**Hand-over: finger-tracking glove for a training centre**

I visited a vocational training centre that teaches assembly work on virtual mock-ups. Trainees now hold game controllers, so the software can't see whether they grip a part or only point at it. The centre wants a glove that tells a computer how far each finger and the thumb is curled. Its own workshop will build and repair the gloves, about 20 a year.

What they need:

- Right hand, medium size (palm about 85 mm wide). The wearer must be able to open the hand flat and close a full fist.
- One curl value for each of the five fingers, in at least 100 steps from open hand to fist. Sideways spread need not be measured.
- The glove only measures. It must never drive a finger, and it may hold a fingertip back by no more than 5 N.
- Sessions last half an hour with the arm raised, so the whole glove must weigh less than 180 g.
- Trainees reach into narrow openings. No rigid part fixed to the glove may stand more than 40 mm above the cloth beneath it.
- Supply and readings go through one USB port: 5 V, 0.25 W at most.
- Whatever sits on the back of the hand gets pushed by the other hand and catches on sleeves. It must take 20 N either way.
- Dry classrooms, 10 to 35 °C.
- If one finger stops reading, the workshop must be able to renew its sensor with hand tools and keep the rest of the glove.

Cost: the centre's own hours are not counted, but bought goods and raw material should stay near €50 a glove. They have ordinary workshop equipment and will buy in whatever makes sense. Processes and suppliers are ours to propose.

**Design reasoning**

**What the hand asks for**

The critical cases are the full fist, where cord travel and friction peak, and the straight finger, where the return force is least. The 20 N push and catch size the mountings. At 20 gloves a year no shape is needed more than 180 times, so moulds can't pay.

**1. Measure curl with a cord, not a bend strip**

Five bend-sensing strips at roughly €10 each would use the whole €50. A cord along the back of each finger, wound on a spool that turns an ordinary potentiometer, costs far less. One cord sums the joints into one curl value, which is all the brief wants.

**2. Fit the fist into 300° of potentiometer**

I estimate that a fist draws 45 mm of cord over the thumb and index finger, 54 mm over the middle and little fingers, and 61 mm over the ring finger. This is to be tested.

- A ten-turn potentiometer would allow a 10 mm drum, but 61 mm is then only 1.9 of its ten turns, and it costs more.
- A single-turn potentiometer on a 27 mm winding diameter pays out 13.5 mm × 5.24 rad = 70.7 mm. The ring finger uses 259°. Tied off up to 15° from the rest stop, it ends at 274°.

The spool sits straight on the shaft, without gears.

**3. Wind back without fighting the finger**

A badge-reel spiral spring, 3 × 0.2 × 490 mm, has a rate of 206,000 × 0.002 / 490 = 0.84 N mm/rad. Wound three turns at rest, it gives 15.9 N mm, and 20.3 N mm at full travel. Its stress is 6 × 20.3 / (3 × 0.2²) = about 1,010 MPa.

All five axes are alike:

| | Torque or force |
|---|---|
| Potentiometer drag, low-torque grade | 2 to 6 N mm |
| Least spring torque | 15.9 N mm, 2.6 times the drag |
| Least wind-back at the spool | (15.9 − 6) / 13.5 = 0.7 N |
| Greatest pull at the spool | (20.3 + 6) / 13.5 = 1.9 N |

The potentiometer's own bushing is the only bearing. The cord pulls about 4.5 mm beyond its end, a moment of only 9 N mm.

**4. Choose the cord by friction**

The index cord bends most, about 480° in a fist. The pull there is 1.86 N at the spool. With braided UHMWPE at a friction of 0.1 it grows to 1.86 × e^0.84 = 4.3 N at the fingertip. A cord with a friction of 0.2 would make it 9.9 N, twice the limit. Cover holes and guides have rounded mouths.

**5. Find room for five drums**

- On the forearm there is space, but the cords would cross the wrist. At 20 mm above its axis, a 45° bend draws 16 mm and reads as curl.
- In one row on the hand, five modules of 30 mm need 150 mm across an 85 mm palm.

So the modules are staggered: three on the back, and the thumb's and index finger's at the thumb side. Each shaft lies parallel to the cloth under it. The drum is 33 mm across on an axis 17.9 mm above the cloth, so it tops out at 34.4 mm.

**6. Bring the index cord up to its knuckle**

The index drum lies below its knuckle. Its cord therefore drops through a window in the holder and leaves by a 2 mm throat with a lip of 1 mm radius, about 12 mm from the knuckle's axis. This holder is a variant of the other four.

**7. Lead the cords over the joints**

Each finger has one guide on its root and one on its middle section; the thumb has one. A 0.4 mm slit lets the 0.7 mm cord be squeezed in from the side. Printed caps on the fingertips carry an eye for the knot. They come in three sizes: thumb, little finger and the other three.

**8. Stack the drum on the bushing**

From the shoulder outward come the spring cup, lock washer, nut, a 0.6 mm disc that shuts the nut's well, spring, spool and cover.

- The cup is clamped by the potentiometer's own nut.
- The spool is pressed on the knurl until a 0.5 mm lip bears on the shaft's end. A centred 20 N push shears π × 5.9 × 0.5 = 9.3 mm², or 2.2 MPa.
- The cover snaps on and turns in 15° steps to aim the cord.

**9. Hold the potentiometer so that it can be renewed**

The can sits in an 8 mm long seat between crush ribs, and a notch keeps it from turning. Hot melt locks it, and a drop of alcohol frees it. A screwed clamp would add hardware to five modules for a joint that is rarely opened.

**10. Read five sensors with a stock board**

A bought Arduino Nano supplies USB, converter and regulator. A board of our own would cost more at 20 a year.

- Each potentiometer uses two leads. Link wires join a digital and an analogue pin, whose internal pull-ups, about 17 kΩ together, feed it.
- The reading is coarsest at the 10 kΩ end: 5 × 17 / 27² = 0.117 V/kΩ, or 24 counts. At 7.07 mm/kΩ that is 0.3 mm a count, so 45 mm gives 150 steps.
- Plugs on the digital row stand at least three pins, 7.62 mm, apart, which clears their 7.3 mm flanges.
- At the sensor, a three-way housing with two contacts spans the 5 mm between the legs. The contacts are soldered to them, and a hot-melt bead backs the plug.

**Making**

- Holders, cups, spring floors, spools, covers, guides and caps: filament-printed PLA, 39 pieces a glove. PLA is cheap and stiff, and 35 °C is well below its softening point near 55 °C. The holders, cups and spools get a solid skin of 0.8 mm and 15% infill, because with every print solid the glove would weigh about 198 g with the board's case.
- Each shape has a face to print on, with roofs and cones that need no support.
- Spool: bore drilled to 5.9 mm after printing, because printed bores come out small.
- Bought: nylon knit glove (right hand, size M), potentiometers with nuts, lock washers, reel springs, cord, plugs with leads, link wire, Nano, tape and hot melt.

**Assembly and service**

1. Hang 45 g on a spool's cord; it must turn the potentiometer (6 N mm). Solder on the plug and lay its bead.
2. Fit the cup, washer and nut with a 10 mm socket, then the floor. Put the spring's tab in the shaft's slot, wind three turns and hook it to the cup.
3. Knot and wind the cord, press on the spool, feed the cord through the cover and snap it on.
4. Press each potentiometer into its holder and lock it with hot melt.
5. With the glove on a hand form, glue on modules, guides and caps. Turn the thumb's guide and the index finger's first so that their slits face away from the pull.
6. Thread the cords and tie them taut on straight fingers.
7. Solder the link wires, push the five plugs on the board, splice their leads to the sensors', tape the splices and calibrate with open hand and fist.

To renew a sensor, untie its cord, unplug it at the board, free the hot melt, slide it about 5 mm along the shaft and lift it off its seat.

**Check against the brief**

| Target | Verdict |
|---|---|
| Flat hand to full fist | To be tested; estimated 274° of 300° at most |
| 100 steps | Met by calculation, 150 at the coarsest end, and still about 120 with pull-ups of 25 kΩ together and a potentiometer 20% low |
| Never drives a finger | Met: no motor, only the return spring |
| 5 N at a fingertip | To be tested; estimated 4.3 N, but a friction of 0.12 would pass the limit. The index cord would then need fewer degrees of bend or its spring fewer turns at rest |
| Under 180 g | To be tested: the target is 150 g, but with every print solid the pieces add up to about 190 g, and the board's case comes on top at an estimated 8 g. The holders, cups and spools make up 72 g of that, so their 15% infill must take more than 18 g off them: a glove's set of these three, weighed before assembly, must stay under 54 g |
| 40 mm above the cloth | Met over the holders' soles, 34.4 mm; to be tested at the drums' ends, which overhang the soles by 5.6 mm where the cloth falls away; as drawn, the board has no case, hangs loose on its leads and can swing further out, which misses the target. Before release it must be cased, fastened flat on the cuff and tested with the same 20 N. Still to be worked out are a case for a board that is 20 mm deep with its pins and plugs, its fastening to the knit, and the way the ten leads take into it |
| 5 V, 0.25 W | Met by calculation: about 30 mA for the Nano and 5 × 0.3 mA for the sensors make 0.16 W |
| 20 N push | Spool lip met for a centred push, at 2.2 MPa against about 30 MPa for PLA in shear; a push at the rim and the potentiometer's end load to be tested |
| 20 N catch | To be tested: the hot-melt joints decide |
| 10 to 35 °C | PLA stays 20 °C below softening; its creep under the nut and on the knurl, and hot melt under load, to be tested at 35 °C |
| Sensor renewable | Met by layout; track life to be tested |
| €50 | Not costed: a glove's bought goods and PLA must be added up at quoted prices before release; served by cords with plain potentiometers, reel springs, printed PLA and the stock board |

**Weak spots**

- Ten degrees of finger spread move a cord by an estimated 1 to 4 mm and read as curl. The centre has yet to be asked whether its software can live with that.
- The index cord runs at the finger's side. Its knuckle draws about 15 mm, against 18 to 27 mm for the others, and its lever at the middle joint falls from 10 to 4 mm.
- The ring cord enters its first guide at up to 84°, past the 60° over which the mouth is rounded, which adds friction and wear. This stays open: the guide needs a larger loop with its mouth rounded over 90°, or another place on the finger.
- The board's header is unkeyed, though no plug reaches a supply pin even one pitch off.

design.py (build123d, millimetres) builds the pieces and their assembly, and ends with product, the parts list, where each made piece names the folder of its shop programs. Its other words: bodies: what moves as one, the first standing still; joins: how the copies of a body hold; joints: a tree, each at 0 in the pose drawn; flexible: thin and springy; stops: copies that meet at the end of a range; couples: gears, screws, belts and cables; springs: their two ends; cables: drawn only; order: each copy with the way it comes from, and how far; show: about six seconds of the product at work; stands: false if it is held, hung or bolted down; in_place: wound, tied or threaded where it sits; yearly: how many are made in a year; spec: the ratings, loads, sizes and flows of such a product; drives: what moves each axis. Part 1 of 2:

FILE: design.py
"""Finger-tracking glove: five string sensors on a knit glove, read by a bare Arduino Nano.

A finger that curls pulls its cord off a spool, the spool turns a potentiometer, and a spiral spring winds the cord back.
"""

import math
from typing import NamedTuple

from build123d import *


# ================================================================ sizes
LEAD_IN, RUNNING_GAP, END_GAP = 0.4, 0.4, 0.6  # chamfer at each seat; play round what turns, and at its ends

# Potentiometer, 16 mm class, dual gang (WH148 pattern). Its z is the shaft, 0 the bushing's shoulder, +y the terminals.
CAN_D, CAN_WALL, CAN_LENGTH = 17, 0.4, 5.8
PLATE_T, TONGUE_W, TONGUE_REACH = 1.2, 14.6, 12.5
BRACKET_W, BRACKET_T, EAR_W, EAR_LENGTH, SHOULDER_D, SHOULDER_T = 12, 0.6, 4, 2.8, 11, 1
BRACKET_Z = -SHOULDER_T - BRACKET_T
FRONT_PLATE_Z = BRACKET_Z - PLATE_T
CAN_Z = FRONT_PLATE_Z - CAN_LENGTH
REAR_PLATE_Z = CAN_Z - PLATE_T
TAB_ANGLES, TAB_W = (22, 158, 230, 310), 2
BUSH_D, BUSH_PITCH, BUSH_LENGTH = 7, 0.75, 6.5  # M7 x 0.75
LUG_AT, LUG_T, LUG_W, LUG_H = 7.8, 1.2, 2.6, 1  # locating lug
SHAFT_D, SHAFT_LENGTH, SHAFT_TEETH, SLOT_W, SLOT_Z = 6, 15, 18, 1, 7.2
TAIL_BORE, TAIL_DEPTH = 3.6, 2.5  # the hollow in the rotor's hub, which looks through the rear plate
ROTOR_R, STOP_R, STOP_H, POT_TRAVEL = 6.4, 7.8, 2.8, 300  # wiper rotor and its end stop
SPOOL_ANGLE = 75
SLOT_ANGLE = -65  # from the terminals
TERMINAL_PITCH, TERMINAL_W, RIVET_AT, RIVET_D, RIVET_HEAD = 5, 3.2, 10.3, 1.8, 2.6
LEG_W, LEG_T, LEG_REACH = 0.8, 0.4, 17.5  # flat stamped legs
NUT_FLATS, NUT_T = 10, 2  # the potentiometer's own nut
WASHER_BORE, WASHER_D, WASHER_T, WASHER_TEETH = 7.4, 12.5, 0.8, 8  # DIN 6797 J

# Drum, along the same z
CUP_FOOT_D, CUP_FOOT_H, CUP_RIM_D, CUP_RIM_Z, CUP_RIM_TOP, RIM_CHAMFER = 17.2, 0.6, 30.6, 5.3, 6.7, 0.3
CUP_FLOOR, CUP_HOLE, NUT_ROOM = 1.8, 7.3, 16  # takes the M7 bushing and a 10 mm socket wrench
WELL_CHAMFER = 0.5  # at the foot of the nut's well, where it backs the cone's neck
BARREL_D, BARREL_WALL, BARREL_TOP = 23, 1.2, 10.5  # the wall round the spring
DISC_T, DISC_PLAY = 0.6, 0.2  # the spring's floor, which shuts the nut's well
DISC_Z = SLOT_Z - DISC_T
HOOK_ANGLE, HOOK_GAP, HOOK_LENGTH, HOOK_FLAT = 50 + SLOT_ANGLE, 1, 3, 0.3  # where the spring hooks on the wall
DETENTS, DETENT_R, DETENT_DEPTH = 24, 0.6, 0.2  # the cover clicks round in steps of 15 degrees at about 0.3 N m
# The spring's rate is 0.84 N mm a radian. Wound 3 turns at the rest stop, it gives 15.9 to 20.3 N mm over the travel, at 1010 MPa.
# That is 2.6 times the 6 N mm that a low-torque potentiometer drags at most, with its grease in it.
# The cord is drawn out by 1.9 N at most and wound back by 0.7 N at least.
STRIP_W, STRIP_T, COIL_RADII, COIL_TURNS, SPRING_Z = 3, 0.2, (4.2, 9.8), 11, SLOT_Z + 0.1
SEAT_D, SEAT_T = 5.2, 0.5  # the spool is pressed on until this lip bears on the shaft's end
SPOOL_FACE_D, SPOOL_FACE_Z = 25.4, SHAFT_LENGTH + SEAT_T
SPOOL_FLANGE_D, FLANGE_GAP, CORE_D, CORE_Z = 28.4, 0.5, 26.3, (9, 12.8)
SPOOL_BACK_Z, SPOOL_FLOOR_Z = CUP_RIM_TOP + END_GAP, BARREL_TOP + END_GAP
HUB_D, HUB_Z = 12, SPRING_Z + STRIP_W + RUNNING_GAP
HUB_BORE, DRILLED_Z = 5.9, 13.4  # drilled to size as far as the keys; the 6 mm knurl bites it by 0.03 to 0.1
KEY_T, KEY_REACH = 0.8, 1.1  # the keys carry the torque
KNOT_AT, KNOT_ROOM, TUNNEL_D = 9.5, 3, 1.2
MARK_ANGLE, MARK_FROM, MARK_TO, MARK_W, MARK_DEPTH = 32, 4.5, 10.3, 1.2, 0.5
COVER_D, COVER_BACK_Z, COVER_FACE_Z, COVER_CHAMFER, WINDOW_D = 33, 4.2, SPOOL_FACE_Z + END_GAP, 1.5, 26.4
COVER_BORE = SPOOL_FLANGE_D + 2 * FLANGE_GAP
# The cover springs oval to snap on and pulls off with about 45 N. Pressed from the side, it meets the cup's rim before the spool.
COVER_PLAY, OVAL_ROOM, BARB, BARB_ARC, BARB_ANGLES = 0.1, 0.3, 0.3, 24, (45, 225)
PRY_W, PRY_ANGLE = 3, BARB_ANGLES[1] + BARB_ARC  # a notch for a screwdriver's blade
EXIT_D, EXIT_Z, CORD_EXIT = 3, 9.8, 195  # every cord leaves so many degrees from the terminals, toward its finger
EXITS = (0, 90)
EXIT_EASE, GUIDE_EASE, EASE_ARC = 1, 1.4, 60  # radius and arc by which a cord's bore opens out at each mouth
CORD_D, CORD_TURNS, KNOT_D = 0.7, 3, 2.6
KNOT_Z = SPOOL_FLOOR_Z + KNOT_D / 2
WINDING_R = (CORE_D + CORD_D) / 2  # 13.5: the 300 degrees pay out 70.7 mm

# Holder. Its x is the shaft, 0 the socket's rear face, +y the wrist, z = 0 the cloth.
AXIS_HEIGHT, SHOULDER_X = 17.9, 14
SOCKET_D, SOCKET_LENGTH = 22.6, 8.2
SOCKET_PLAY, NOTCH_PLAY, NOTCH_LEAD_IN = 0.3, 0.3, 0.8
SADDLE_W, SADDLE_H, SADDLE_LENGTH = 12, 11.4, 12.2  # carries the can on to its front plate, so that its seat is 8 long
RIB_R, RIB_BITE, RIB_ANGLES = 0.6, 0.08, ((-24, 35), (145, 204))  # crush ribs on the saddle and in the ring, in degrees from the base
BASE_LENGTH, BASE_FRONT, BASE_REAR = 24.5, -17, 22
FRONT_H, FRONT_R, REAR_H, REAR_R = 5.8, 1.8, 8.4, 3
PEDESTAL_FRONT, PEDESTAL_H, PEDESTAL_BLEND = -9.5, 12, 3
TIE_EDGE, TIE_D = 3, 3.2  # from the front face and from the sole
TIE_AT = (BASE_FRONT + TIE_EDGE, TIE_EDGE)
# The index drum lies below its knuckle. Its cord drops through a window into the tie hole, and leaves by the hole's upper mouth,
# 12 mm from the knuckle's axis. That mouth is a fairlead, round on every side toward which the finger draws the cord.
FAIRLEAD_D, FAIRLEAD_WINDOW, WINDOW_AT = 2, (9, 2.8), (6.6, -14.5)
LIP_R = (TIE_EDGE - FAIRLEAD_D / 2) / 2
CHANNEL_AT, CHANNEL_D, SLIT_W = (17.8, 4.4), 5, 1.6
SCALLOP_X, SCALLOP_R, SCALLOP_DEPTH = 6, 14, 0.8

# Guides and fingertip caps
GUIDE_W, GUIDE_LENGTH, GUIDE_SEAT_R, GUIDE_T, GUIDE_BLEND = 11, 6.5, 10.3, 1.3, 1.5
LOOP_D, LOOP_BORE, LOOP_HEIGHT = 5.2, 2.4, 2.8
GUIDE_SLIT, SLIT_ANGLE = 0.4, 170  # the cord is squeezed in on the side away from its pull
CAPS = {"Thumb cap": (25.1, 27), "Finger cap": (22.4, 23), "Little cap": (20, 21)}  # diameter, length
CAP_WALL, CAP_ROOF = 1.3, 55  # the roof inside turns into a cone at this angle
CAP_START, END_BEND = 6, 80  # from the end joint to the mouth, whose palm side is cut back to the crease of that joint's full bend
EYE_W, EYE_LENGTH, EYE_HEIGHT, EYE_BORE, EYE_BLEND = 5.2, 5, 6.5, 1.6, 2.5

# Controller: a stock Arduino Nano. Its x runs from the USB socket to the six-pin header, and +y is the digital row.
BOARD_LENGTH, BOARD_WIDTH, BOARD_T = 43.2, 17.8, 1.6
PITCH, ROW_PINS, ROW_SPACING, PIN_HOLE, PIN = 2.54, 15, 15.24, 1, 0.64  # 0.1 inch pin headers
HEADER_H, PIN_TAIL, PIN_FREE = 2.5, 3, 6
ISP_X, CORNER_HOLES, CORNER_HOLE_D = 18.8, (39.8, 14.4), 1.4
USB_X, USB_LENGTH, USB_W, USB_H, USB_WALL = -23, 9, 7.7, 3.9, 0.4  # USB mini-B
TOP, UNDER = Pos(Z=BOARD_T), Rot(X=180)
CHIP_LEAD_T, CHIP_LEAD_REACH = 0.3, 1.1
# Chips: place, body, the leads' pitch and width, and how many stand on each side
CHIPS = {
    "Microcontroller": (TOP * Pos(X=-3) * Rot(Z=45), (7, 7, 1), 0.8, 0.35, (8, 8, 8, 8)),  # ATmega328P
    "Serial bridge": (UNDER * Pos(X=-9.5), (9.9, 3.9, 1.4), 1.27, 0.45, (0, 8, 0, 8)),
    "Regulator": (UNDER * Pos(X=10.8), (3.5, 6.5, 1.5), 2.3, 0.8, (3, 0, 1, 0)),
}
RESET_X, RESET_BODY, RESET_KEY = 6.5, (3.5, 6, 1.5), (1.4, 2.6, 2.2)
SMALL_PART = (2, 1.25, 0.8)  # capacitors and resistors beneath
SMALL_PLACES = [*(UNDER * Pos(x, y) for x in (-19.6, -16.6) for y in (-3.6, 0, 3.6)), UNDER * Pos(10.8, -4.6), *(TOP * Pos(12, y) for y in (-3, -1, 1, 3))]
LINK_D, LINK_TURN, LINK_Z = 0.5, 4.5, 3.5  # link wires across the top
PLUG_PITCH, PLUG_WALL, PLUG_T, PLUG_LENGTH, FLANGE_T = 2.5, 1.6, 4.1, 7.5, 0.8  # JST XH
PLUG_ENTRY, PLUG_FLOOR = 1, 0.6
# JST SXH-001T-P0.6 contact, for a 0.64 square post. Its jaws grip a header pin; the potentiometer's thinner leg is soldered in them.
CONTACT_W, CONTACT_T, CONTACT_LENGTH, JAW_GAP, CRIMP_LENGTH = 1.9, 2.3, 3.9, 0.6, 2.4
PLUG_AT, PLUG_Z = TONGUE_REACH, FRONT_PLATE_Z - JAW_GAP / 2  # a sensor's plug stands on the edge of the front plate
BEAD_LENGTH = 3.6  # hot melt that backs the rest of its foot, so that a sideways pull does not bend the legs
LEAD_D, LEAD_SPACING = 1.4, 1.8
WRAP_W, WRAP_T, WRAP_LENGTH, WRAP_TAPER = 5.6, 3.6, 20, (4, 0.6)
BOARD = Location((-53, 19, 233.6), (-52, -6, 11), Intrinsic.ZYX)

# Glove, as the wearer fills it. The hand's x runs from the cuff to the fingers, +y to the thumb, +z to the back.
HAND = Location((4, 39, 194), (167, 76, -36), Intrinsic.ZYX)
KNIT, TUCK = 1, 0.1  # the cloth, and how far its slack lies under it at a knuckle; its stitches are left off
CUFF_RIBS, RIB_HEIGHT, CUFF_END = 36, 0.4, 50
# Rows: x, centre y, centre z, width, thickness, fullness, degrees by which the edges arch toward the palm, degrees of lean
HAND_ROWS = [
    (-4, 0, -2, 59, 46, 2.1, 0, 18),
    (4, 0, 0, 59, 46, 2.1, 0, 15),
    (13, 1, 0, 59, 44, 2.2, 0, 10),
    (22, 2, -1, 61, 43, 2.2, 0, 4),
    (34, 2, -2, 66, 41, 2.3, 8, 0),
    (46, 2, -1, 74, 39, 2.4, 19, 0),
    (58, 1, 1, 81, 36, 2.5, 29, 0),
    (70, 2, 4, 85, 33, 2.6, 38, 0),
    (82, 1, 5.5, 89, 32, 2.8, 44, 0),
    (94, 0, 6.5, 91, 33, 2.8, 48, 0),
    (104, 0, 7, 84, 33, 2.7, 47, 0),
    (113, 2, 6, 67, 28, 2.6, 40, 0),
    (120, 2, 5, 60, 21, 2.5, 35, 0),
    (125, 2, 4, 53, 13, 2.4, 32, 0),
    (127, 2, 3, 46, 6, 2.3, 28, 0),
]
HEM_ROLL = [(-9, 0), (-8, 2.6), (-6.5, 3.6), (-5, 3), (-4, 1.6)]  # x, and how much wider than the cuff
# The ball of the thumb, along the thumb's own axis, 0 at its knuckle
THENAR_ROWS = [
    (-52, 1, -3, 16, 14, 2, 0, 0),
    (-42, 0, -3, 30, 28, 2, 0, 0),
    (-29, -4, -3, 42, 35, 2, 0, 0),
    (-16, -6, -2, 44, 33, 2, 0, 0),
    (-4, -5, -1, 37, 29, 2, 0, 0),
    (6, -3, 0, 28, 24, 2, 0, 0),
    (13, -1, 0, 18, 16, 2, 0, 0),
]


class Finger(NamedTuple):
    knuckle: tuple  # in the hand's frame
    aim: tuple  # spread, dip and roll
    bends: tuple  # at each joint, from straight
    lengths: tuple  # from joint to joint
    guides: tuple  # section, distance along it, degrees round it
    holder: tuple  # place and angles in the hand's frame
    swell: tuple  # where the cloth begins to rise to that holder: depth under its sole, middle along and across the hand, length, width
    cover: int  # degrees from the terminals to the cover's first hole
    lever: float  # at which the cord crosses the second joint, mean over its range
    pins: tuple  # that its plug sits on, red and black, counted from the USB socket
    link: tuple  # the pins of the digital and the analogue row that its link wire joins
    row: int = 1  # of its plug: 1 the digital row, -1 the analogue
    eye: int = 0  # degrees round the finger from its back
    slits: tuple = (0, 0)  # degrees by which each guide is turned on the cloth, so that its cord bears on the closed side
    base: str = "Holder"
    sole: tuple = (2, 36)  # middle and length of the cloth that is drawn up to the holder's sole and glued there
    cap: str = "Finger cap"
    radii: tuple = (10.8, 10.4, 9.85)  # of the cloth at each joint
    sections: tuple = ("root", "middle", "tip")
    joints: tuple = ("knuckle", "middle joint", "end joint")
    limits: tuple = ((0, 90), (0, 100), (0, END_BEND))  # from the open hand to the fist
    shares: tuple = (0.9, 1, 0.4)  # how the joints share a natural curl


FINGERS = {
    "thumb": Finger(
        knuckle=(63, 33, -33), aim=(28, 27, -88), bends=(0, 7), lengths=(36,), guides=((0, 24, -20),),
        holder=((43, 39.5, -2), (-65, -16, 128)), swell=(15, 4, 12, 52, 35), cover=195, lever=12.9, pins=(11, 12), link=(11, 9),
        eye=-28, slits=(180,), cap="Thumb cap", radii=(12.4, 11.2),
        sections=("root", "tip"), joints=("knuckle", "end joint"), limits=((-25, 55), (0, END_BEND)), shares=(0.6, 1)),
    "index": Finger(
        knuckle=(94, 29, -2), aim=(3, 0, 10), bends=(5, 36, 24), lengths=(41, 27), guides=((0, 21, 64), (1, 3.5, 6)),
        holder=((85.5, 44.5, -2), (-82, -7, 99)), swell=(17, 9, 8, 44, 24), cover=105, lever=7.6, pins=(8, 9), link=(8, 8),
        eye=-9, slits=(180, 0), base="Index holder", sole=(5, 30)),
    "middle": Finger(
        knuckle=(113, 8, 5), aim=(2, 0, 7), bends=(11, 46, 4), lengths=(40, 29), guides=((0, 24, 18), (1, 16, 10)),
        holder=((66, 9, 21), (-2, 5, 92)), swell=(14, 3, 12, 54, 42), cover=195, lever=10.9, pins=(4, 5), link=(4, 7), eye=6),
    "ring": Finger(
        knuckle=(111, -14, 3), aim=(0, 0, 8), bends=(15, 47, 18), lengths=(39, 23), guides=((0, 26, -2), (1, 12, 4)),
        holder=((111, -6, 21), (-11, 20, 86)), swell=(17, 10, 14, 44, 36), cover=105, lever=10.9, pins=(5, 6), link=(3, 5), row=-1),
    "little": Finger(
        knuckle=(101, -34, -3), aim=(-7, 0, 3), bends=(15, 24, 12), lengths=(30, 22),
        guides=((0, 15, 0), (1, 3.5, 0)),
        holder=((70, -26.5, 13.5), (12, 3, 96)), swell=(15, 2, 18, 54, 32), cover=195, lever=10.3, pins=(1, 2), link=(1, 4),
        cap="Little cap", radii=(9.8, 9.2, 8.65)),
}

# Each pair of leads: its splice wrap (middle, direction, twist), then its way to the sensor (x, y, z, twist of the pair)
HARNESS = {
    "thumb": ((-21, 7, 204.5), (12, -5, -19), 80, [(-7, -3, 187, 110), (-3, -9, 179, 180)]),
    "index": ((-30.5, 11.5, 201), (9, -8, -22), 20, [(-21, 0, 178, 0), (-14, -6, 164, 0), (-7, -13, 151, 30), (-2, -17.5, 140.5, 90), (5.5, -17, 133, 90)]),
    "middle": ((-30, 23.5, 205), (14, -2, -15), 110, [(-17, 18, 190, 170), (-20, 15, 181, 150), (-28, 15, 172, 120), (-39, 16, 165, 150)]),
    "ring": ((-43.5, 27, 193), (1, -4, -22), 30, [(-46, 24, 173, 10), (-55, 23, 163, 0), (-66, 25, 150, 0), (-70, 26, 136, 0), (-66, 24, 121, 10)]),
    "little": ((-49.5, 40, 198), (-1, 6, -20), 20, [(-49, 50, 179, 0), (-50, 59, 169, 0)]),
}
RIDGE, CORD_BEND = (3, 6, 18.5), 1.5  # where the little finger's cord lies on the back of the hand, from its knuckle; half a bend's length
LIP_TURN = (-0.6, -0.3, -0.9)  # where the index cord turns over the fairlead's lip, from the middle of that mouth
# The loose tail beyond each knot, from the cap's eye (across, up, along)
TAILS = {
    "thumb": [(-2.5, 0, 10), (-5.5, 0, 7), (-5, 1.5, 2), (-1, 4, 2.5), (4, 1.5, 7), (10.5, -2, 7.5), (13.5, -3.5, 3.5), (14, -4.5, -1.5), (13, -4.5, -5)],
    "index": [(2, 0, 9), (4, 1, 5), (4, 1.5, -1)],
    "middle": [(2, 0, 9), (3.5, 2, 5), (2, 4, -1)],
    "ring": [(-1, 0.5, 12), (-4, 0, 16)],
    "little": [(-2, 1, 11), (-6, 0, 11)],
}
UP = (Align.CENTER, Align.CENTER, Align.MIN)


# ================================================================ places
def polar(radius, degrees):
    return radius * math.cos(math.radians(degrees)), radius * math.sin(math.radians(degrees))


def point(place, *local):
    return (place * Pos(*local)).position


def way(place, *local):
    return (point(place, *local) - place.position).normalized()


def knuckle_place(finger):
    return Location(finger.knuckle, finger.aim, Intrinsic.ZYX)


def section_place(finger, k):
    """Section k of a finger in the hand's frame: x along it from its joint, y the joint's axis, +z its back."""
    place = knuckle_place(finger) * Rot(Y=finger.bends[0])
    for length, bend in zip(finger.lengths[:k], finger.bends[1:]):
        place = place * Pos(X=length) * Rot(Y=bend)
    return place


def holder_place(finger):
    """In the hand's frame."""
    return Location(*finger.holder) * Pos(X=-BASE_LENGTH / 2)


def pot_place(finger):
    return HAND * holder_place(finger) * Location((SHOULDER_X, 0, AXIS_HEIGHT), (0, 90, 0))


def guide_place(finger, k, along, around):
    radius = finger.radii[k] + (finger.radii[k + 1] - finger.radii[k]) * along / finger.lengths[k]
    return HAND * section_place(finger, k) * Rot(X=-around) * Pos(along, 0, radius)


def cap_place(finger):
    return HAND * section_place(finger, len(finger.lengths)) * Rot(X=-finger.eye) * Location((CAP_START, 0, 0), (0, 90, 90))


def eye_place(finger):
    return cap_place(finger) * Pos(Y=CAPS[finger.cap][0] / 2 + EYE_HEIGHT)


def pin_x(number):
    return (number - (ROW_PINS + 1) / 2) * PITCH


def sensor_plug_place(finger):
    return pot_place(finger) * Location((-TERMINAL_PITCH / 2, PLUG_AT, PLUG_Z), (-90, 0, 0))


def board_plug_place(finger):
    return BOARD * Location((pin_x(sum(finger.pins) / 2), finger.row * ROW_SPACING / 2, -HEADER_H), (180, 0, 0))


def beside(along, twist):
    """Across a pair of leads, from the red one to the black."""
    return along.cross(Vector(0, 1, 0)).normalized().rotate(Axis((0, 0, 0), along), twist)


def wrap_place(name):
    middle, along, twist, _ = HARNESS[name]
    return Plane(middle, beside(Vector(along), twist), along).location


ROW_HOLES = [(pin_x(n), side * ROW_SPACING / 2) for side in (1, -1) for n in range(1, ROW_PINS + 1)]
ISP_HOLES = [(ISP_X + u * PITCH / 2, v * PITCH) for u in (-1, 1) for v in (-1, 0, 1)]


# ================================================================ glove: one bought knit, drawn in the sections that the hand moves
def outline(x, y, z, width, thick, fullness, arch, lean, ribs):
    """One row's outline: a full oval, arched across the hand, ribbed as far as the cuff goes."""
    count, points = 4 * ribs or 28, []
    for k in range(count):
        c, s = polar(1, 360 * k / count)
        rib = RIB_HEIGHT * min(max((CUFF_END - x) / 12, 0), 1) * (1 + math.cos(math.pi * k / 2)) / 2 if ribs else 0
        reach = (abs(c) ** fullness + abs(s) ** fullness) ** (-1 / fullness)
        u, v = c * (reach * width / 2 + rib), s * (reach * thick / 2 + rib)
        if arch:
            radius = width / 2 / math.radians(arch)
            u, v = (radius + v) * math.sin(u / radius), (radius + v) * math.cos(u / radius) - radius
        points.append((x + v * math.tan(math.radians(lean)), y + u, z + v))
    return Wire(Edge.make_spline(points, periodic=True, parameters=list(range(count + 1))))


def even(rows, count):
    """Rows at even steps, on curves that pass through the given ones and never overshoot them."""
    steps = [math.hypot(b[0] - a[0], (b[4] - a[4]) / 2) for a, b in zip(rows, rows[1:])]
    rates = [[(v - u) / h for u, v in zip(a, b)] for a, b, h in zip(rows, rows[1:], steps)]
    slopes = [rates[0], *([2 * p * q / (p + q) if p * q > 0 else 0 for p, q in zip(a, b)] for a, b in zip(rates, rates[1:])), rates[-1]]
    out = []
    for i in range(count):
        s, k = i * sum(steps) / (count - 1), 0
        while k < len(steps) - 1 and s > steps[k]:
            s, k = s - steps[k], k + 1
        t, h = s / steps[k], steps[k]
        weights = ((1 + 2 * t) * (1 - t) ** 2, t * t * (3 - 2 * t), t * (1 - t) ** 2 * h, t * t * (t - 1) * h)
        out.append([sum(w * v for w, v in zip(weights, column)) for column in zip(rows[k], rows[k + 1], slopes[k], slopes[k + 1])])
    return out


def lofted(rows, count, ribs=0):
    return Solid.make_loft([outline(*row, ribs) for row in even(rows, count)])


def inside(rows, start):
    """The rows of the room inside the cloth, from x = start to its closed end."""
    room = []
    for k, (x, y, z, width, thick, *rest) in enumerate(rows):
        a, b = rows[max(k - 1, 0)], rows[min(k + 1, len(rows) - 1)]
        walls = [KNIT * min(math.hypot(1, (b[i] - a[i]) / (b[0] - a[0]) / 2), 1.8) for i in (3, 4)]
        room.append((start if k == 0 else x - KNIT if b is rows[k] else x, y, z, width - 2 * walls[0], thick - 2 * walls[1], *rest))
    return room


def lands(depth):
    """Where the five holders press the cloth flat, so deep under its face."""
    margin = 0.5 + depth
    with BuildPart() as pressed:
        for finger in FINGERS.values():
            with Locations(holder_place(finger) * Pos(-margin, BASE_FRONT - margin, -depth)):
                Box(SHOULDER_X + COVER_FACE_Z + 2 * margin, BASE_REAR - BASE_FRONT + 2 * margin, FRONT_H, align=Align.MIN)
    return pressed.solids()


def swell_rows(finger):
    """The cloth that rises to a holder's sole, along the holder's z."""
    depth, along, across, length, width = finger.swell
    foot = (-depth, along, -across, length, width, 2.5, 0, 0)
    sole = (0.5, finger.sole[0], -BASE_LENGTH / 2, finger.sole[1], BASE_LENGTH, 6, 0, 0)
    waist = (-0.4 * depth, *(top + 0.3 * (low - top) for top, low in zip(sole[1:5], foot[1:5])), 3.5, 0, 0)
    return [foot, waist, sole]


def make_glove_hand():
    thumb, (_, y, z, width, thick, *shape) = knuckle_place(FINGERS["thumb"]), HAND_ROWS[0]
    hem = [(x, y, z, width + roll, thick + roll, *shape) for x, roll in HEM_ROLL]
    swells = [(swell_rows(finger), holder_place(finger) * Rot(Y=-90)) for finger in FINGERS.values()]
    with BuildPart() as room:
        add(lofted(inside([hem[0], *HAND_ROWS], hem[0][0] - KNIT), 26))
        add(lofted(inside(THENAR_ROWS, THENAR_ROWS[0][0] + KNIT), 12).moved(thumb))
        for rows, place in swells:
            add(lofted(inside(rows, rows[0][0]), 5).moved(place))
        add(lands(KNIT), mode=Mode.SUBTRACT)
    with BuildPart() as hand:
        add(lofted(HAND_ROWS, 26, CUFF_RIBS))
        add(lofted(hem, 7))
        add(lofted(THENAR_ROWS, 12).moved(thumb))
        for rows, place in swells:
            add(lofted(rows, 5).moved(place))
        add(lands(0), mode=Mode.SUBTRACT)
        add(room.part, mode=Mode.SUBTRACT)
        for finger in FINGERS.values():  # where each finger leaves the hand
            with Locations(section_place(finger, 0) * Rot(Y=90)):
                Cone(*finger.radii[:2], finger.lengths[0], align=UP, mode=Mode.SUBTRACT)
                Sphere(finger.radii[0] - TUCK / 2, mode=Mode.SUBTRACT)
    return hand.part


def make_glove_finger(finger, k):
    """A finger's sleeve from one joint to the next. The slack that is drawn over the knuckle lies tucked in at its root."""
    r0, tip = finger.radii[k], k == len(finger.lengths)
    r1, length = (r0, CAP_START + CAPS[finger.cap][1] - r0 - 2 * CAP_WALL) if tip else (finger.radii[k + 1], finger.lengths[k])
    ball, bend = r0 - TUCK, finger.bends[k] if k else 0
    with BuildPart() as slack:
        Sphere(ball, rotation=(0, 90, 0))
        Sphere(ball - KNIT, rotation=(0, 90, 0), mode=Mode.SUBTRACT)
        split(bisect_by=Plane.YZ.offset(0.42 * ball), keep=Keep.BOTTOM)
        Cylinder(0.7 * ball, 2 * ball, rotation=(0, -90 - 0.7 * bend, 0), align=UP, mode=Mode.SUBTRACT)
    with BuildPart() as sleeve:
        with BuildSketch():
            with BuildLine():
                Polyline((length, r1), (0, r0), (0, r0 - KNIT), (length, r1 - KNIT))
                if tip:
                    RadiusArc((length, r1 - KNIT), (length + r1 - KNIT, 0), r1 - KNIT)
                    Line((length + r1 - KNIT, 0), (length + r1, 0))
                    RadiusArc((length, r1), (length + r1, 0), r1)
                else:
                    Line((length, r1 - KNIT), (length, r1))
            make_face()
        revolve(axis=Axis.X)
        if bend:  # the crease inside this joint
            split(bisect_by=Plane.YZ.rotated((0, -bend / 2, 0)))
        if not tip:  # and inside the next
            with Locations((length, 0, 0)):
                Sphere(r1 - TUCK / 2, rotation=(0, 90, 0), mode=Mode.SUBTRACT)
            split(bisect_by=Plane(Pos(X=length) * Rot(Y=90 + finger.bends[k + 1] / 2)), keep=Keep.BOTTOM)
        add(slack.part)
    return sleeve.part


# ================================================================ potentiometer: one bought unit
STOP_ARC, STOP_Z = (360 - POT_TRAVEL) / 2, CAN_Z + (CAN_LENGTH - STOP_H) / 2
TAB_PLACES = [Rot(Z=angle) * Pos(X=CAN_D / 2 - CAN_WALL) for angle in TAB_ANGLES]


def wedge(middle):
    """The sector that the end stop, or the rotor's lug, takes up."""
    return (0, 0), polar(CAN_D, middle - STOP_ARC / 2), polar(CAN_D, middle + STOP_ARC / 2)


def make_pot_can():
    with BuildPart() as can:
        with BuildSketch(Plane.XY.offset(CAN_Z)):
            Circle(CAN_D / 2)
            Circle(CAN_D / 2 - CAN_WALL, mode=Mode.SUBTRACT)
        extrude(amount=CAN_LENGTH)
        with BuildSketch(Plane.XY.offset(STOP_Z)):  # end stop
            Polygon(*wedge(-90), align=None)
            Circle(CAN_D / 2 - CAN_WALL / 2, mode=Mode.INTERSECT)
            Circle(ROTOR_R + CAN_WALL / 2, mode=Mode.SUBTRACT)
        extrude(amount=STOP_H)
        with BuildSketch(Plane.XY.offset(REAR_PLATE_Z)):  # tabs through both plates
            with Locations(*TAB_PLACES):
                Rectangle(TAB_W, TAB_W, align=(Align.MIN, Align.CENTER))
            Circle(CAN_D / 2, mode=Mode.INTERSECT)
        extrude(amount=CAN_LENGTH + 2 * PLATE_T)
        with BuildSketch(Plane.XY.offset(REAR_PLATE_Z)):  # crimped over the rear one
            with Locations(*TAB_PLACES), Locations((CAN_WALL / 2, 0)):
                Rectangle(TAB_W, TAB_W, align=(Align.MAX, Align.CENTER))
        extrude(amount=-CAN_WALL)
    return can.part


def make_pot_plate():
    with BuildPart() as plate:
        with BuildSketch():
            Circle(CAN_D / 2)
            Rectangle(TONGUE_W, TONGUE_REACH, align=(Align.CENTER, Align.MIN))
            Circle(SHAFT_D / 2 + 0.2, mode=Mode.SUBTRACT)
            with Locations((0, RIVET_AT)), GridLocations(TERMINAL_PITCH, 0, 3, 1):
                Circle(RIVET_D / 2, mode=Mode.SUBTRACT)
            with Locations(*TAB_PLACES):
                Rectangle(TAB_W / 2, TAB_W, align=(Align.MIN, Align.CENTER), mode=Mode.SUBTRACT)
        extrude(amount=PLATE_T)
    return plate.part


def make_pot_terminal():
    """Riveted to the plate, which lies above z = 0."""
    with BuildPart() as terminal:
        with BuildSketch():
            with Locations((0, RIVET_AT)):
                Circle(TERMINAL_W / 2)
                Rectangle(TERMINAL_W, TONGUE_REACH - RIVET_AT, align=(Align.CENTER, Align.MIN))
                Rectangle(LEG_W, LEG_REACH - RIVET_AT, align=(Align.CENTER, Align.MIN))
        extrude(amount=-LEG_T)
        with Locations((0, RIVET_AT, 0)):
            Cylinder(RIVET_D / 2, PLATE_T, align=UP)
            with Locations((0, 0, PLATE_T)):
                Cylinder(RIVET_HEAD / 2, 0.3, align=UP)
            Cylinder(RIVET_D / 4, 4 * PLATE_T, mode=Mode.SUBTRACT)
    return terminal.part


def make_pot_bushing():
    with BuildPart() as bushing:
        with BuildSketch(Plane.XY.offset(BRACKET_Z)):
            Circle(CAN_D / 2 + BRACKET_T)
            Rectangle(2 * CAN_D, BRACKET_W, mode=Mode.INTERSECT)
        extrude(amount=BRACKET_T)
        with BuildSketch(Plane.XY.offset(BRACKET_Z)):  # ears, folded round the can
            Circle(CAN_D / 2 + BRACKET_T)
            Circle(CAN_D / 2, mode=Mode.SUBTRACT)
            Rectangle(2 * CAN_D, EAR_W, mode=Mode.INTERSECT)
        extrude(amount=-EAR_LENGTH)
        with Locations((0, 0, -SHOULDER_T)):
            Cylinder(SHOULDER_D / 2, SHOULDER_T, align=UP)
            with Locations((LUG_AT, 0, 0)):
                Box(LUG_T, LUG_W, SHOULDER_T + LUG_H, align=UP)
        Cylinder(BUSH_D / 2, BUSH_LENGTH, align=UP)
        Hole(SHAFT_D / 2 + 0.03)
    return bushing.part


def make_pot_shaft():
    """With its wiper rotor; the slot lies along y."""
    tail = REAR_PLATE_Z + CAN_WALL
    with BuildPart() as shaft:
        with Locations((0, 0, tail)):
            Cylinder(SHAFT_D / 2, SLOT_Z - tail, align=UP)
        with Locations((0, 0, CAN_Z + CAN_LENGTH / 2)):
            Cylinder(ROTOR_R, CAN_LENGTH - 0.1)
        with BuildSketch(Plane.XY.offset(STOP_Z)):  # the lug that meets the end stop
            Polygon(*wedge(90 + SPOOL_ANGLE - POT_TRAVEL / 2 - SLOT_ANGLE), align=None)
            Circle(STOP_R, mode=Mode.INTERSECT)
        extrude(amount=STOP_H)
        with BuildSketch(Plane.XY.offset(SLOT_Z)):  # knurl and slot
            Circle(SHAFT_D / 2)
            with PolarLocations(SHAFT_D / 2, SHAFT_TEETH, 180 / SHAFT_TEETH):
                Rectangle(0.4, 0.4, rotation=45, mode=Mode.SUBTRACT)
            Rectangle(SLOT_W, 2 * SHAFT_D, mode=Mode.SUBTRACT)
        extrude(amount=SHAFT_LENGTH - SLOT_Z)
        with Locations((0, 0, tail)):
            Cylinder(TAIL_BORE / 2, TAIL_DEPTH, align=UP, mode=Mode.SUBTRACT)
    return shaft.part


def make_nut():
    with BuildPart() as nut:
        with BuildSketch():
            RegularPolygon(NUT_FLATS / 2, 6, major_radius=False)
            Circle(BUSH_D / 2, mode=Mode.SUBTRACT)
        extrude(amount=NUT_T)
    return nut.part


def make_washer():
    with BuildPart() as washer:
        Cylinder(WASHER_D / 2, WASHER_T, align=UP)
        Hole(WASHER_BORE / 2)
        with PolarLocations(WASHER_BORE / 2, WASHER_TEETH):
            Hole(1)
    return washer.part


# ================================================================ drum
def eased_bore(diameter, length, radius):
    """A cord's way along z, about its middle, that opens out in an arc at each mouth."""
    centre = Vector(diameter / 2 + radius, length / 2 - radius * math.sin(math.radians(EASE_ARC)))
    throat, mouth = centre - (radius, 0), centre + polar(radius, 180 - EASE_ARC)
    beyond = mouth + polar(LEAD_IN, 90 - EASE_ARC)
    with BuildPart() as bore:
        with BuildSketch(Plane.XZ):
            with BuildLine():
                Line((throat.X, 0), throat)
                RadiusArc(throat, mouth, radius)
                Polyline(mouth, beyond, (0, beyond.Y), (0, 0))
                mirror(about=Plane.XZ)
            make_face()
        revolve(axis=Axis.Z)
    return bore.part


def make_spring_cup():
    hole, foot, rim, barrel = CUP_HOLE / 2, CUP_FOOT_D / 2, CUP_RIM_D / 2, BARREL_D / 2
    room = barrel - BARREL_WALL
    with BuildPart() as cup:
        with BuildSketch(Plane.XZ):
            Polygon(
                (hole + LEAD_IN, 0), (foot, 0), (foot, CUP_FOOT_H), (rim, CUP_RIM_Z),  # the cone
                (rim, CUP_RIM_TOP - RIM_CHAMFER), (rim - RIM_CHAMFER, CUP_RIM_TOP),  # the cover's seat
                (barrel, CUP_RIM_TOP), (barrel, BARREL_TOP), (room + LEAD_IN, BARREL_TOP), (room, BARREL_TOP - LEAD_IN), (room, DISC_Z),  # the spring's room
                (NUT_ROOM / 2, DISC_Z), (NUT_ROOM / 2, CUP_FLOOR + WELL_CHAMFER), (NUT_ROOM / 2 - WELL_CHAMFER, CUP_FLOOR),  # the nut's
                (hole, CUP_FLOOR), (hole, LEAD_IN),
                align=None,
            )
        revolve(axis=Axis.Z)
        with Locations((LUG_AT, 0, 0)):  # pocket for the locating lug
            Box(LUG_T + 2 * LEAD_IN, LUG_W + LEAD_IN, LUG_H + 0.3, align=UP, mode=Mode.SUBTRACT)
        with PolarLocations(rim + DETENT_R - DETENT_DEPTH, DETENTS):  # detent notches
            Cylinder(DETENT_R, CUP_RIM_TOP, align=UP, mode=Mode.SUBTRACT)
        with BuildSketch(Plane(Rot(Z=HOOK_ANGLE)).offset(SLOT_Z)):  # gap and flat for the spring's hook
            with Locations((barrel, 0)):
                Rectangle(3 * BARREL_WALL, HOOK_GAP, align=(Align.CENTER, Align.MAX))
            with Locations((barrel - HOOK_FLAT, 0)):
                Rectangle(BARREL_WALL, HOOK_LENGTH, align=Align.MIN)
        extrude(amount=BARREL_TOP - SLOT_Z, mode=Mode.SUBTRACT)
    return cup.part


def make_spring_floor():
    with BuildPart() as disc:
        Cylinder(BARREL_D / 2 - BARREL_WALL - DISC_PLAY, DISC_T, align=UP)
        Hole(SHAFT_D / 2 + DISC_PLAY + RUNNING_GAP)
    return disc.part


def spring_line():
    """The strip's middle line: the tab in the shaft's slot, the coil, clockwise outward, and the hook on the cup."""
    (r0, r1), slot, steps = COIL_RADII, 90 + SLOT_ANGLE, 6 * COIL_TURNS
    first, last = slot - 15, HOOK_ANGLE + 10 - 360 * COIL_TURNS
    tab = [Vector(u, (SLOT_W - STRIP_T) / 2).rotate(Axis.Z, slot) for u in (-SHAFT_D / 2, SHAFT_D / 2 + RUNNING_GAP)]
    coil = [Vector(polar(r0 + (r1 - r0) * k / steps, first + (last - first) * k / steps)) for k in range(steps + 1)]
    flat = BARREL_D / 2 - HOOK_FLAT + STRIP_T / 2
    hook = [Vector(u, v).rotate(Axis.Z, HOOK_ANGLE) for u, v in ((r1 + STRIP_T, -STRIP_T / 2), (flat, -STRIP_T / 2), (flat, HOOK_LENGTH - 0.8))]
    return tab, coil, hook


def make_spiral_spring():
    tab, coil, hook = spring_line()
    outer, inner = ([at * (1 + side * STRIP_T / 2 / at.length) for at in coil] for side in (1, -1))
    with BuildPart() as spring:
        with BuildSketch(Plane.XY.offset(SPRING_Z)):
            with BuildLine():
                for side in (outer, inner):
                    for k in range(0, len(side) - 1, 2):
                        ThreePointArc(*side[k : k + 3])
                Line(outer[-1], inner[-1])
                Line(outer[0], inner[0])
            make_face()
            for run in ([*tab, coil[0]], [coil[-1], *hook]):
                for a, b in zip(run, run[1:]):
                    with Locations((a + b) / 2):
                        SlotCenterToCenter((b - a).length, STRIP_T - 0.01, rotation=math.degrees(math.atan2(b.Y - a.Y, b.X - a.X)))
        extrude(amount=STRIP_W)
    return spring.part


def make_spool():
    flange, core, face = SPOOL_FLANGE_D / 2, CORE_D / 2, SPOOL_FACE_D / 2
    room, floor = BARREL_D / 2 + RUNNING_GAP, SPOOL_FLOOR_Z
    bore, seat, hub = HUB_BORE / 2, SEAT_D / 2, HUB_D / 2  # pressed on the 6 mm, 18-tooth knurled shaft
    with BuildPart() as spool:
        with BuildSketch(Plane.XZ):
            Polygon(
                (seat, SPOOL_FACE_Z), (seat, SHAFT_LENGTH), (bore, SHAFT_LENGTH),  # the lip on the shaft's end
                (bore, HUB_Z + LEAD_IN), (bore + LEAD_IN, HUB_Z), (hub, HUB_Z), (hub + floor - HUB_Z, floor),  # the hub
                (room, floor), (room, SPOOL_BACK_Z + LEAD_IN), (room + LEAD_IN, SPOOL_BACK_Z),  # over the spring
                (flange, SPOOL_BACK_Z), (flange, SPOOL_BACK_Z + 0.45), (core, CORE_Z[0]), (core, CORE_Z[1]), (flange, CORE_Z[1] + 0.3),  # the cord's groove
                (flange, SPOOL_FACE_Z - flange + face), (face, SPOOL_FACE_Z),
                align=None,
            )
        revolve(axis=Axis.Z)
        with BuildSketch(Plane.YZ):  # two keys in the shaft's slot
            root, tip = bore + LEAD_IN, bore - KEY_REACH
            Polygon(
                (root, DRILLED_Z), (bore, DRILLED_Z), (tip, DRILLED_Z + 2 * KEY_REACH / 3),  # clear of the drill's point
                (tip, SHAFT_LENGTH - seat + tip), (seat, SHAFT_LENGTH), (root, SHAFT_LENGTH),
                align=None,
            )
            mirror(about=Plane.YZ)
        extrude(amount=KEY_T / 2, both=True)
        with BuildSketch(Plane.XY.offset(SPOOL_FACE_Z)):  # the two grooves in its face
            with PolarLocations((MARK_FROM + MARK_TO) / 2, 2, 90 + MARK_ANGLE):
                Rectangle(MARK_TO - MARK_FROM, MARK_W)
        extrude(amount=-MARK_DEPTH, mode=Mode.SUBTRACT)
        with Locations((KNOT_AT, 0, floor)):  # pocket for the cord's inner knot
            Cylinder(KNOT_ROOM / 2, KNOT_D + 0.2, align=UP, mode=Mode.SUBTRACT)
        with Locations((KNOT_AT, 0, KNOT_Z)):  # and its tunnel to the groove
            Cylinder(TUNNEL_D / 2, flange - KNOT_AT, rotation=(0, 90, 0), align=UP, mode=Mode.SUBTRACT)
    return spool.part


def make_cord_winding():
    """The turns on the spool, with the knotted end that anchors them."""
    with BuildPart() as winding:
        with BuildSketch(Plane.XZ):
            with Locations((WINDING_R, CORE_Z[1] - CORD_TURNS * CORD_D / 2)):
                SlotOverall(CORD_TURNS * CORD_D, CORD_D, rotation=90)
        revolve(axis=Axis.Z)
        with Locations((KNOT_AT + (KNOT_ROOM - KNOT_D) / 2, 0, KNOT_Z)):
            Sphere(KNOT_D / 2)
            Cylinder(CORD_D / 2, WINDING_R - KNOT_AT, rotation=(0, 90, 0), align=UP)
    return winding.part


def make_cover():
    """The first hole looks along +y."""
    outer, window, rim = COVER_D / 2, WINDOW_D / 2, CUP_RIM_D / 2
    seat, bore = rim + COVER_PLAY, COVER_BORE / 2
    cord_way = eased_bore(EXIT_D, outer - bore, EXIT_EASE)
    lip = SPOOL_FACE_Z + END_GAP - (WINDOW_D - SPOOL_FACE_D) / 2
    slope = (CUP_RIM_Z - CUP_FOOT_H) / (rim - CUP_FOOT_D / 2)
    with BuildPart() as cover:
        with BuildSketch(Plane.XZ):
            Polygon(
                (seat, COVER_BACK_Z), (outer - LEAD_IN, COVER_BACK_Z), (outer, COVER_BACK_Z + LEAD_IN),
                (outer, COVER_FACE_Z - COVER_CHAMFER), (outer - COVER_CHAMFER, COVER_FACE_Z), (window, COVER_FACE_Z),
                (window, lip), (bore, lip - bore + window),  # the lip over the spool
                (bore, CUP_RIM_TOP), (seat, CUP_RIM_TOP),  # the flat shoulder on the cup's rim
                align=None,
            )
        revolve(axis=Axis.Z)
        with BuildSketch(Plane.XY.offset(COVER_BACK_Z)):  # room to spring oval
            Ellipse(rim, rim + OVAL_ROOM, rotation=BARB_ANGLES[0])
        extrude(amount=CUP_RIM_TOP - COVER_BACK_Z, mode=Mode.SUBTRACT)
        for angle in BARB_ANGLES:  # barbs behind the cup's rim, each with a detent rib
            with BuildSketch(Plane.XZ.rotated((0, 0, angle - BARB_ARC / 2))):
                root, tip, behind = seat + COVER_PLAY, rim - BARB, CUP_RIM_Z - COVER_PLAY
                Polygon((root, COVER_BACK_Z), (tip + LEAD_IN, COVER_BACK_Z), (tip, behind - slope * BARB), (root, behind + slope * (root - rim)), align=None)
            revolve(axis=Axis.Z, revolution_arc=BARB_ARC)
            with Locations((*polar(rim + DETENT_R - DETENT_DEPTH, angle), COVER_BACK_Z + LEAD_IN)):
                Cylinder(DETENT_R - 0.02, CUP_RIM_TOP - COVER_BACK_Z - LEAD_IN, align=UP)
        with Locations(Rot(Z=PRY_ANGLE) * Pos(rim, 0, COVER_BACK_Z)):
            Box(outer - bore, PRY_W, CUP_RIM_Z - COVER_BACK_Z, align=(Align.MIN, Align.CENTER, Align.MIN), mode=Mode.SUBTRACT)
        with Locations(*(Rot(Z=angle) * Location((0, (outer + bore) / 2, EXIT_Z), (-90, 0, 0)) for angle in EXITS)):
            add(cord_way, mode=Mode.SUBTRACT)
    return cover.part

# ================================================================ holder, guides, caps
def holder_body():
    bore = (CAN_D + SOCKET_PLAY) / 2  # its ribs grip the 17 mm can
    notch_x, slope_foot, channel_foot = SHOULDER_X + REAR_PLATE_Z, BASE_FRONT + FRONT_R, CHANNEL_AT[0] - 2
    notch, ear_x = (TONGUE_W + NOTCH_PLAY) / 2, SHOULDER_X + BRACKET_Z - EAR_LENGTH - RUNNING_GAP
    cheek, shaft = AXIS_HEIGHT - notch, Location((0, 0, AXIS_HEIGHT), (0, 90, 0))
    with BuildPart() as holder:
        with BuildSketch(Plane.YZ) as base:  # base, cradled round the drum
            Polygon((BASE_FRONT, 0), (BASE_REAR, 0), (BASE_REAR, REAR_H), (0, REAR_H), (0, FRONT_H), (BASE_FRONT, FRONT_H), align=None)
            fillet(base.vertices().group_by(Axis.X)[-1], REAR_R)
            fillet(base.vertices().group_by(Axis.X)[0], FRONT_R)
            with Locations((0, AXIS_HEIGHT)):
                Circle(COVER_D / 2 + RUNNING_GAP, mode=Mode.SUBTRACT)
        extrude(amount=BASE_LENGTH)
        with BuildSketch(Plane.YZ) as socket:  # socket on its pedestal
            Polygon(
                (slope_foot, 0), (channel_foot, 0), (channel_foot, REAR_H),
                (TONGUE_REACH, cheek), (0, cheek), (PEDESTAL_FRONT, PEDESTAL_H), (slope_foot, FRONT_H),
                align=None,
            )
            with Locations((0, AXIS_HEIGHT)):
                Circle(SOCKET_D / 2)
                Circle(bore, mode=Mode.SUBTRACT)
            fillet(socket.vertices().sort_by_distance((PEDESTAL_FRONT, PEDESTAL_H))[0], PEDESTAL_BLEND)
        extrude(amount=SOCKET_LENGTH)
        with Locations(shaft * Pos(Z=SOCKET_LENGTH - LEAD_IN)):
            Cone(bore, bore + LEAD_IN, LEAD_IN, align=UP, mode=Mode.SUBTRACT)
        with BuildSketch(Plane.YZ):  # saddle under the can
            Rectangle(SADDLE_W, SADDLE_H, align=(Align.CENTER, Align.MIN))
            with Locations((0, AXIS_HEIGHT)):
                Circle(bore, mode=Mode.SUBTRACT)
        extrude(amount=SADDLE_LENGTH)
        for angles, end in zip(RIB_ANGLES, (SADDLE_LENGTH, SOCKET_LENGTH)):  # ribs, each with a ramp
            with Locations(*(shaft * Rot(Z=-angle) * Pos((CAN_D - RIB_BITE) / 2 + RIB_R, 0, notch_x) for angle in angles)):
                straight = end - notch_x - 3 * LEAD_IN
                Cylinder(RIB_R, straight, align=UP)
                with Locations((0, 0, straight)):
                    Cone(RIB_R, RIB_R / 2, 2 * LEAD_IN, align=UP)
        with Locations(shaft * Pos(Z=SADDLE_LENGTH - LEAD_IN)):
            Cone(bore, bore + LEAD_IN, LEAD_IN, align=UP, mode=Mode.SUBTRACT)
        with Locations(shaft):  # the socket's rear mouth, eased steeply enough to rise from the printer's bed
            Cone(bore + LEAD_IN, bore, 2 * LEAD_IN, align=UP, mode=Mode.SUBTRACT)
        with BuildSketch(Plane.YZ.offset(ear_x)):  # groove for the bracket's ear
            with Locations((0, AXIS_HEIGHT)):
                Rectangle(EAR_W + RUNNING_GAP, CAN_D + 2 * (BRACKET_T + RUNNING_GAP))
        extrude(amount=SADDLE_LENGTH - ear_x, mode=Mode.SUBTRACT)
        with BuildSketch(Plane.XZ.offset(-math.sqrt((CAN_D / 2) ** 2 - notch**2))):  # notch that stops and clocks the rear plate, with its lead-in
            mouth, top = SOCKET_LENGTH - NOTCH_LEAD_IN, AXIS_HEIGHT + notch
            Polygon(
                (notch_x, cheek), (mouth, cheek), (SOCKET_LENGTH, cheek - NOTCH_LEAD_IN), (SADDLE_LENGTH, cheek - NOTCH_LEAD_IN),
                (SADDLE_LENGTH, top + NOTCH_LEAD_IN), (SOCKET_LENGTH, top + NOTCH_LEAD_IN), (mouth, top), (notch_x, top),
                align=None,
            )
        extrude(amount=-channel_foot, mode=Mode.SUBTRACT)
        with BuildSketch(Plane.YZ.offset(notch_x)):  # room for the terminals' rivets
            with Locations((RIVET_AT + 0.5, AXIS_HEIGHT)):
                Rectangle(4, 2 * TERMINAL_PITCH + RIVET_HEAD + 1)
        extrude(amount=-0.6, mode=Mode.SUBTRACT)
        with Locations((SCALLOP_X, BASE_REAR + SCALLOP_R - SCALLOP_DEPTH, 0)):
            Cylinder(SCALLOP_R, REAR_H, align=UP, mode=Mode.SUBTRACT)
        with BuildSketch(Plane.YZ):  # slit wire channel
            with Locations(CHANNEL_AT):
                Circle(CHANNEL_D / 2)
                Rectangle(SLIT_W, REAR_H, align=(Align.CENTER, Align.MIN))
        extrude(amount=BASE_LENGTH, mode=Mode.SUBTRACT)
    return holder.part


def make_holder():
    with BuildPart() as holder:
        add(holder_body())
        with Locations(Location((0, *TIE_AT), (0, -90, 0))):
            CounterSinkHole(TIE_D / 2, TIE_D / 2 + LEAD_IN, counter_sink_angle=90)
    return holder.part


def make_index_holder():
    ring = FAIRLEAD_D / 2 + LIP_R  # the lip's middle, from the tie hole's axis
    with BuildPart() as fairlead:  # along z; +x looks to the front and +y to the sole
        with BuildSketch(Plane.XZ):  # the tie hole, drawn in to a round throat
            Polygon((0, 0), (ring, 0), (ring, LIP_R), (TIE_D / 2, LIP_R), (TIE_D / 2, BASE_LENGTH), (0, BASE_LENGTH), align=None)
            with Locations((ring, LIP_R)):
                Circle(LIP_R, mode=Mode.SUBTRACT)
        revolve(axis=Axis.Z)
        with BuildSketch(Plane.XZ) as corner:  # the lip's outer side, round the corner and run out on both faces
            Polygon((ring, 0), (2 * TIE_EDGE, 0), (2 * TIE_EDGE, BASE_LENGTH), (TIE_EDGE, BASE_LENGTH), (TIE_EDGE, LIP_R), (ring, LIP_R), align=None)
            with Locations((ring, LIP_R)):
                Circle(LIP_R, mode=Mode.SUBTRACT)
        revolve(axis=Axis.Z, revolution_arc=90)
        extrude(corner.sketch, amount=TIE_EDGE, dir=(0, -1, 0))
        extrude(corner.sketch.rotate(Axis.Z, 90), amount=TIE_EDGE, dir=(-1, 0, 0))
    with BuildPart() as holder:
        add(holder_body())
        with Locations(Plane((0, *TIE_AT), x_dir=(0, -1, 0), z_dir=(1, 0, 0))):
            add(fairlead.part, mode=Mode.SUBTRACT)
        with BuildSketch(Plane.XY.offset(TIE_EDGE)):  # the cord's window
            with Locations(WINDOW_AT):
                SlotOverall(*FAIRLEAD_WINDOW)
        extrude(amount=PEDESTAL_H - TIE_EDGE, mode=Mode.SUBTRACT)
    return holder.part


def make_guide():
    """The cord runs along x; z = 0 is the cloth."""
    cord_way = eased_bore(LOOP_BORE, GUIDE_LENGTH, GUIDE_EASE)
    with BuildPart() as guide:
        with BuildSketch(Plane.YZ) as profile:
            with Locations((0, -GUIDE_SEAT_R)):
                Circle(GUIDE_SEAT_R + GUIDE_T)
            with Locations((0, LOOP_HEIGHT)):
                Circle(LOOP_D / 2)
                Rectangle(LOOP_D, LOOP_HEIGHT, align=(Align.CENTER, Align.MAX))
            Rectangle(GUIDE_W, 2 * (LOOP_HEIGHT + LOOP_D), mode=Mode.INTERSECT)
            with Locations((0, -GUIDE_SEAT_R)):
                Circle(GUIDE_SEAT_R, mode=Mode.SUBTRACT)
            fillet([v for v in profile.vertices() if math.isclose(abs(v.X), LOOP_D / 2) and v.Y < GUIDE_T], GUIDE_BLEND)
            with Locations((0, LOOP_HEIGHT)):
                Rectangle(LOOP_D, GUIDE_SLIT, align=(Align.MIN, Align.CENTER), rotation=SLIT_ANGLE, mode=Mode.SUBTRACT)
        extrude(amount=GUIDE_LENGTH / 2, both=True)
        with Locations(Location((0, 0, LOOP_HEIGHT), (0, 90, 0))):
            add(cord_way, mode=Mode.SUBTRACT)
    return guide.part


def cap(diameter, length, eye=0):
    """A thimble, mouth at z = 0, with its eye on +y, so many degrees round from the finger's back."""
    outer, bore, nose = diameter / 2, diameter / 2 - CAP_WALL, 0.4 * diameter
    dome, roof = length - bore - 2 * CAP_WALL, length - CAP_WALL
    shoulder = Vector(polar(bore, CAP_ROOF)) + (0, dome)
    apex = shoulder.X - (roof - shoulder.Y) * math.tan(math.radians(CAP_ROOF - 1))
    with BuildPart() as thimble:
        with BuildSketch(Plane.XZ):
            with BuildLine():
                Polyline((bore, dome), (bore, LEAD_IN), (bore + LEAD_IN, 0), (outer, 0), (outer, length - nose))
                RadiusArc((outer, length - nose), (outer - nose, length), -nose)
                Polyline((outer - nose, length), (0, length), (0, roof), (apex, roof), shoulder)
                RadiusArc(shoulder, (bore, dome), bore)
            make_face()
        revolve(axis=Axis.Z)
        split(bisect_by=Plane(Rot(Z=eye) * Pos(Z=-CAP_START) * Rot(X=-END_BEND / 2)))  # relief for the crease
        with BuildSketch():
            with Locations((0, outer + EYE_HEIGHT)):
                Circle(EYE_W / 2)
                Rectangle(EYE_W, EYE_HEIGHT + CAP_WALL / 2, align=(Align.CENTER, Align.MAX))
                Circle(EYE_BORE / 2, mode=Mode.SUBTRACT)
        extrude(amount=EYE_LENGTH)
        fillet(thimble.edges(Select.NEW).filter_by(Axis.Z), EYE_BLEND)  # the eye's foot
    return thimble.part


def make_thumb_cap():
    return cap(*CAPS["Thumb cap"], FINGERS["thumb"].eye)


def make_finger_cap():
    return cap(*CAPS["Finger cap"])


def make_little_cap():
    return cap(*CAPS["Little cap"])


def make_knot():
    with BuildPart() as knot:
        Sphere(KNOT_D / 2)
        Hole(CORD_D / 2 + 0.05)
    return knot.part


# ================================================================ controller, one bought unit, and harness
def make_controller_board():
    with BuildPart() as board:
        with BuildSketch():
            Rectangle(BOARD_LENGTH, BOARD_WIDTH)
            with Locations(*ROW_HOLES, *ISP_HOLES):
                Circle(PIN_HOLE / 2, mode=Mode.SUBTRACT)
            with GridLocations(*CORNER_HOLES, 2, 2):
                Circle(CORNER_HOLE_D / 2, mode=Mode.SUBTRACT)
        extrude(amount=BOARD_T)
    return board.part


def make_chip(name):
    with BuildPart() as chip:
        with Locations((0, 0, CHIP_LEAD_T)):
            Box(*CHIPS[name][1], align=UP)
        chamfer(chip.edges().group_by(Axis.Z)[-1], CHIP_LEAD_T)
    return chip.part


def make_chip_leads(name):
    _, body, pitch, width, counts = CHIPS[name]
    with BuildPart() as leads:
        with BuildSketch():
            Rectangle(*body[:2])
            for side, count in enumerate(counts):
                if count:  # a lone lead is the wide cooling tab
                    with Locations(Rot(Z=90 * side) * Pos(X=body[side % 2] / 2)), GridLocations(0, pitch, 1, count):
                        Rectangle(2 * CHIP_LEAD_REACH, width if count > 1 else pitch + width)
        extrude(amount=CHIP_LEAD_T)
    return leads.part


def make_usb_socket():
    """The mouth looks along -x from x = 0."""
    half, waist, foot = USB_W / 2, USB_H / 2, USB_W / 2 - 2 * USB_WALL
    with BuildPart() as socket:
        with BuildSketch(Plane.YZ) as shell:
            Polygon((-foot, 0), (foot, 0), (half, waist), (half, USB_H), (-half, USB_H), (-half, waist), align=None)
        extrude(amount=USB_LENGTH)
        with BuildSketch(Plane.YZ):
            add(shell.sketch_local)
            offset(amount=-USB_WALL, kind=Kind.INTERSECTION)
            with Locations((0, waist + USB_WALL)):  # the tongue
                Rectangle(USB_W / 2 + 1, 1, mode=Mode.SUBTRACT)
        extrude(amount=USB_LENGTH - HEADER_H, mode=Mode.SUBTRACT)
    return socket.part


def make_reset_button():
    with BuildPart() as button:
        Box(*RESET_BODY, align=UP)
        Box(*RESET_KEY, align=UP)
    return button.part


def make_small_part():
    with BuildPart() as part:
        Box(*SMALL_PART, align=UP)
    return part.part


def header(columns, rows):
    with BuildPart() as strip:
        with BuildSketch():
            Rectangle(columns * PITCH, rows * PITCH)
            with GridLocations(PITCH, rows * PITCH, columns + 1, 2):  # where it breaks off
                Rectangle(PIN, PIN, rotation=45, mode=Mode.SUBTRACT)
            with GridLocations(PITCH, PITCH, columns, rows):
                Rectangle(PIN, PIN, mode=Mode.SUBTRACT)
        extrude(amount=HEADER_H)
    return strip.part


def make_row_header():
    return header(ROW_PINS, 1)


def make_programming_header():
    return header(2, 3)


def make_header_pin():
    with BuildPart() as pin:
        with Locations((0, 0, -PIN_TAIL)):
            Box(PIN, PIN, PIN_TAIL + HEADER_H + PIN_FREE, align=UP)
    return pin.part


def plug(ways):
    """Pins enter at z = 0, the leads at the flange."""
    width = (ways - 1) * PLUG_PITCH + 2 * PLUG_WALL
    with BuildPart() as housing:
        Box(width, PLUG_T, PLUG_LENGTH, align=UP)
        with Locations((0, 0, PLUG_LENGTH - FLANGE_T)):
            Box(width + 2 * FLANGE_T, PLUG_T, FLANGE_T, align=UP)
        with Locations((0, PLUG_T / 2, 0)), GridLocations(width - FLANGE_T, 0, 2, 1):  # keying ribs
            Box(FLANGE_T, 1.2, PLUG_LENGTH, align=UP)
        with GridLocations(PLUG_PITCH, 0, ways, 1):
            Box(PLUG_ENTRY, PLUG_ENTRY, PLUG_FLOOR, align=UP, mode=Mode.SUBTRACT)
            with Locations((0, 0, PLUG_FLOOR)):  # the contact's room
                Box(CONTACT_W, CONTACT_T, PLUG_LENGTH, align=UP, mode=Mode.SUBTRACT)
            with Locations((0, -PLUG_T / 2, 1)):  # the window of its latch
                Box(1, PLUG_T - CONTACT_T, 2.6, align=UP, mode=Mode.SUBTRACT)
    return housing.part


def make_board_plug():
    return plug(2)  # JST XHP-2


def make_sensor_plug():
    return plug(3)  # JST XHP-3: one way wider, so that it spans the 5 mm from the end leg to the wiper's


def make_contact():
    """The same in every plug: the jaws, and behind them the crimp on the lead."""
    with BuildPart() as contact:
        Box(CONTACT_W, CONTACT_T, CONTACT_LENGTH, align=UP)
        Box(PLUG_ENTRY, JAW_GAP, CONTACT_LENGTH, align=UP, mode=Mode.SUBTRACT)
        with BuildSketch(Plane.XY.offset(CONTACT_LENGTH)):
            Circle(CONTACT_W / 2 - 0.05)
            Circle(LEAD_D / 2 + 0.05, mode=Mode.SUBTRACT)
        extrude(amount=CRIMP_LENGTH)
    return contact.part


def make_plug_bead():
    """In the potentiometer's frame: a fillet from the back of the front plate to the plug's foot, over the two soldered terminals."""
    with BuildPart() as bead:
        with BuildSketch(Plane.YZ.offset(-TERMINAL_PITCH / 2)):
            with Locations((PLUG_AT, FRONT_PLATE_Z)):
                Ellipse(BEAD_LENGTH, (PLUG_T + JAW_GAP) / 2 + LEG_T)
                Rectangle(BEAD_LENGTH, PLUG_T, align=Align.MAX, mode=Mode.INTERSECT)
        extrude(amount=TERMINAL_PITCH / 2 + PLUG_WALL + LEG_T, both=True)
        with Locations((-TERMINAL_PITCH, 0, FRONT_PLATE_Z), (0, 0, FRONT_PLATE_Z)):
            add(make_pot_terminal(), mode=Mode.SUBTRACT)
    return bead.part
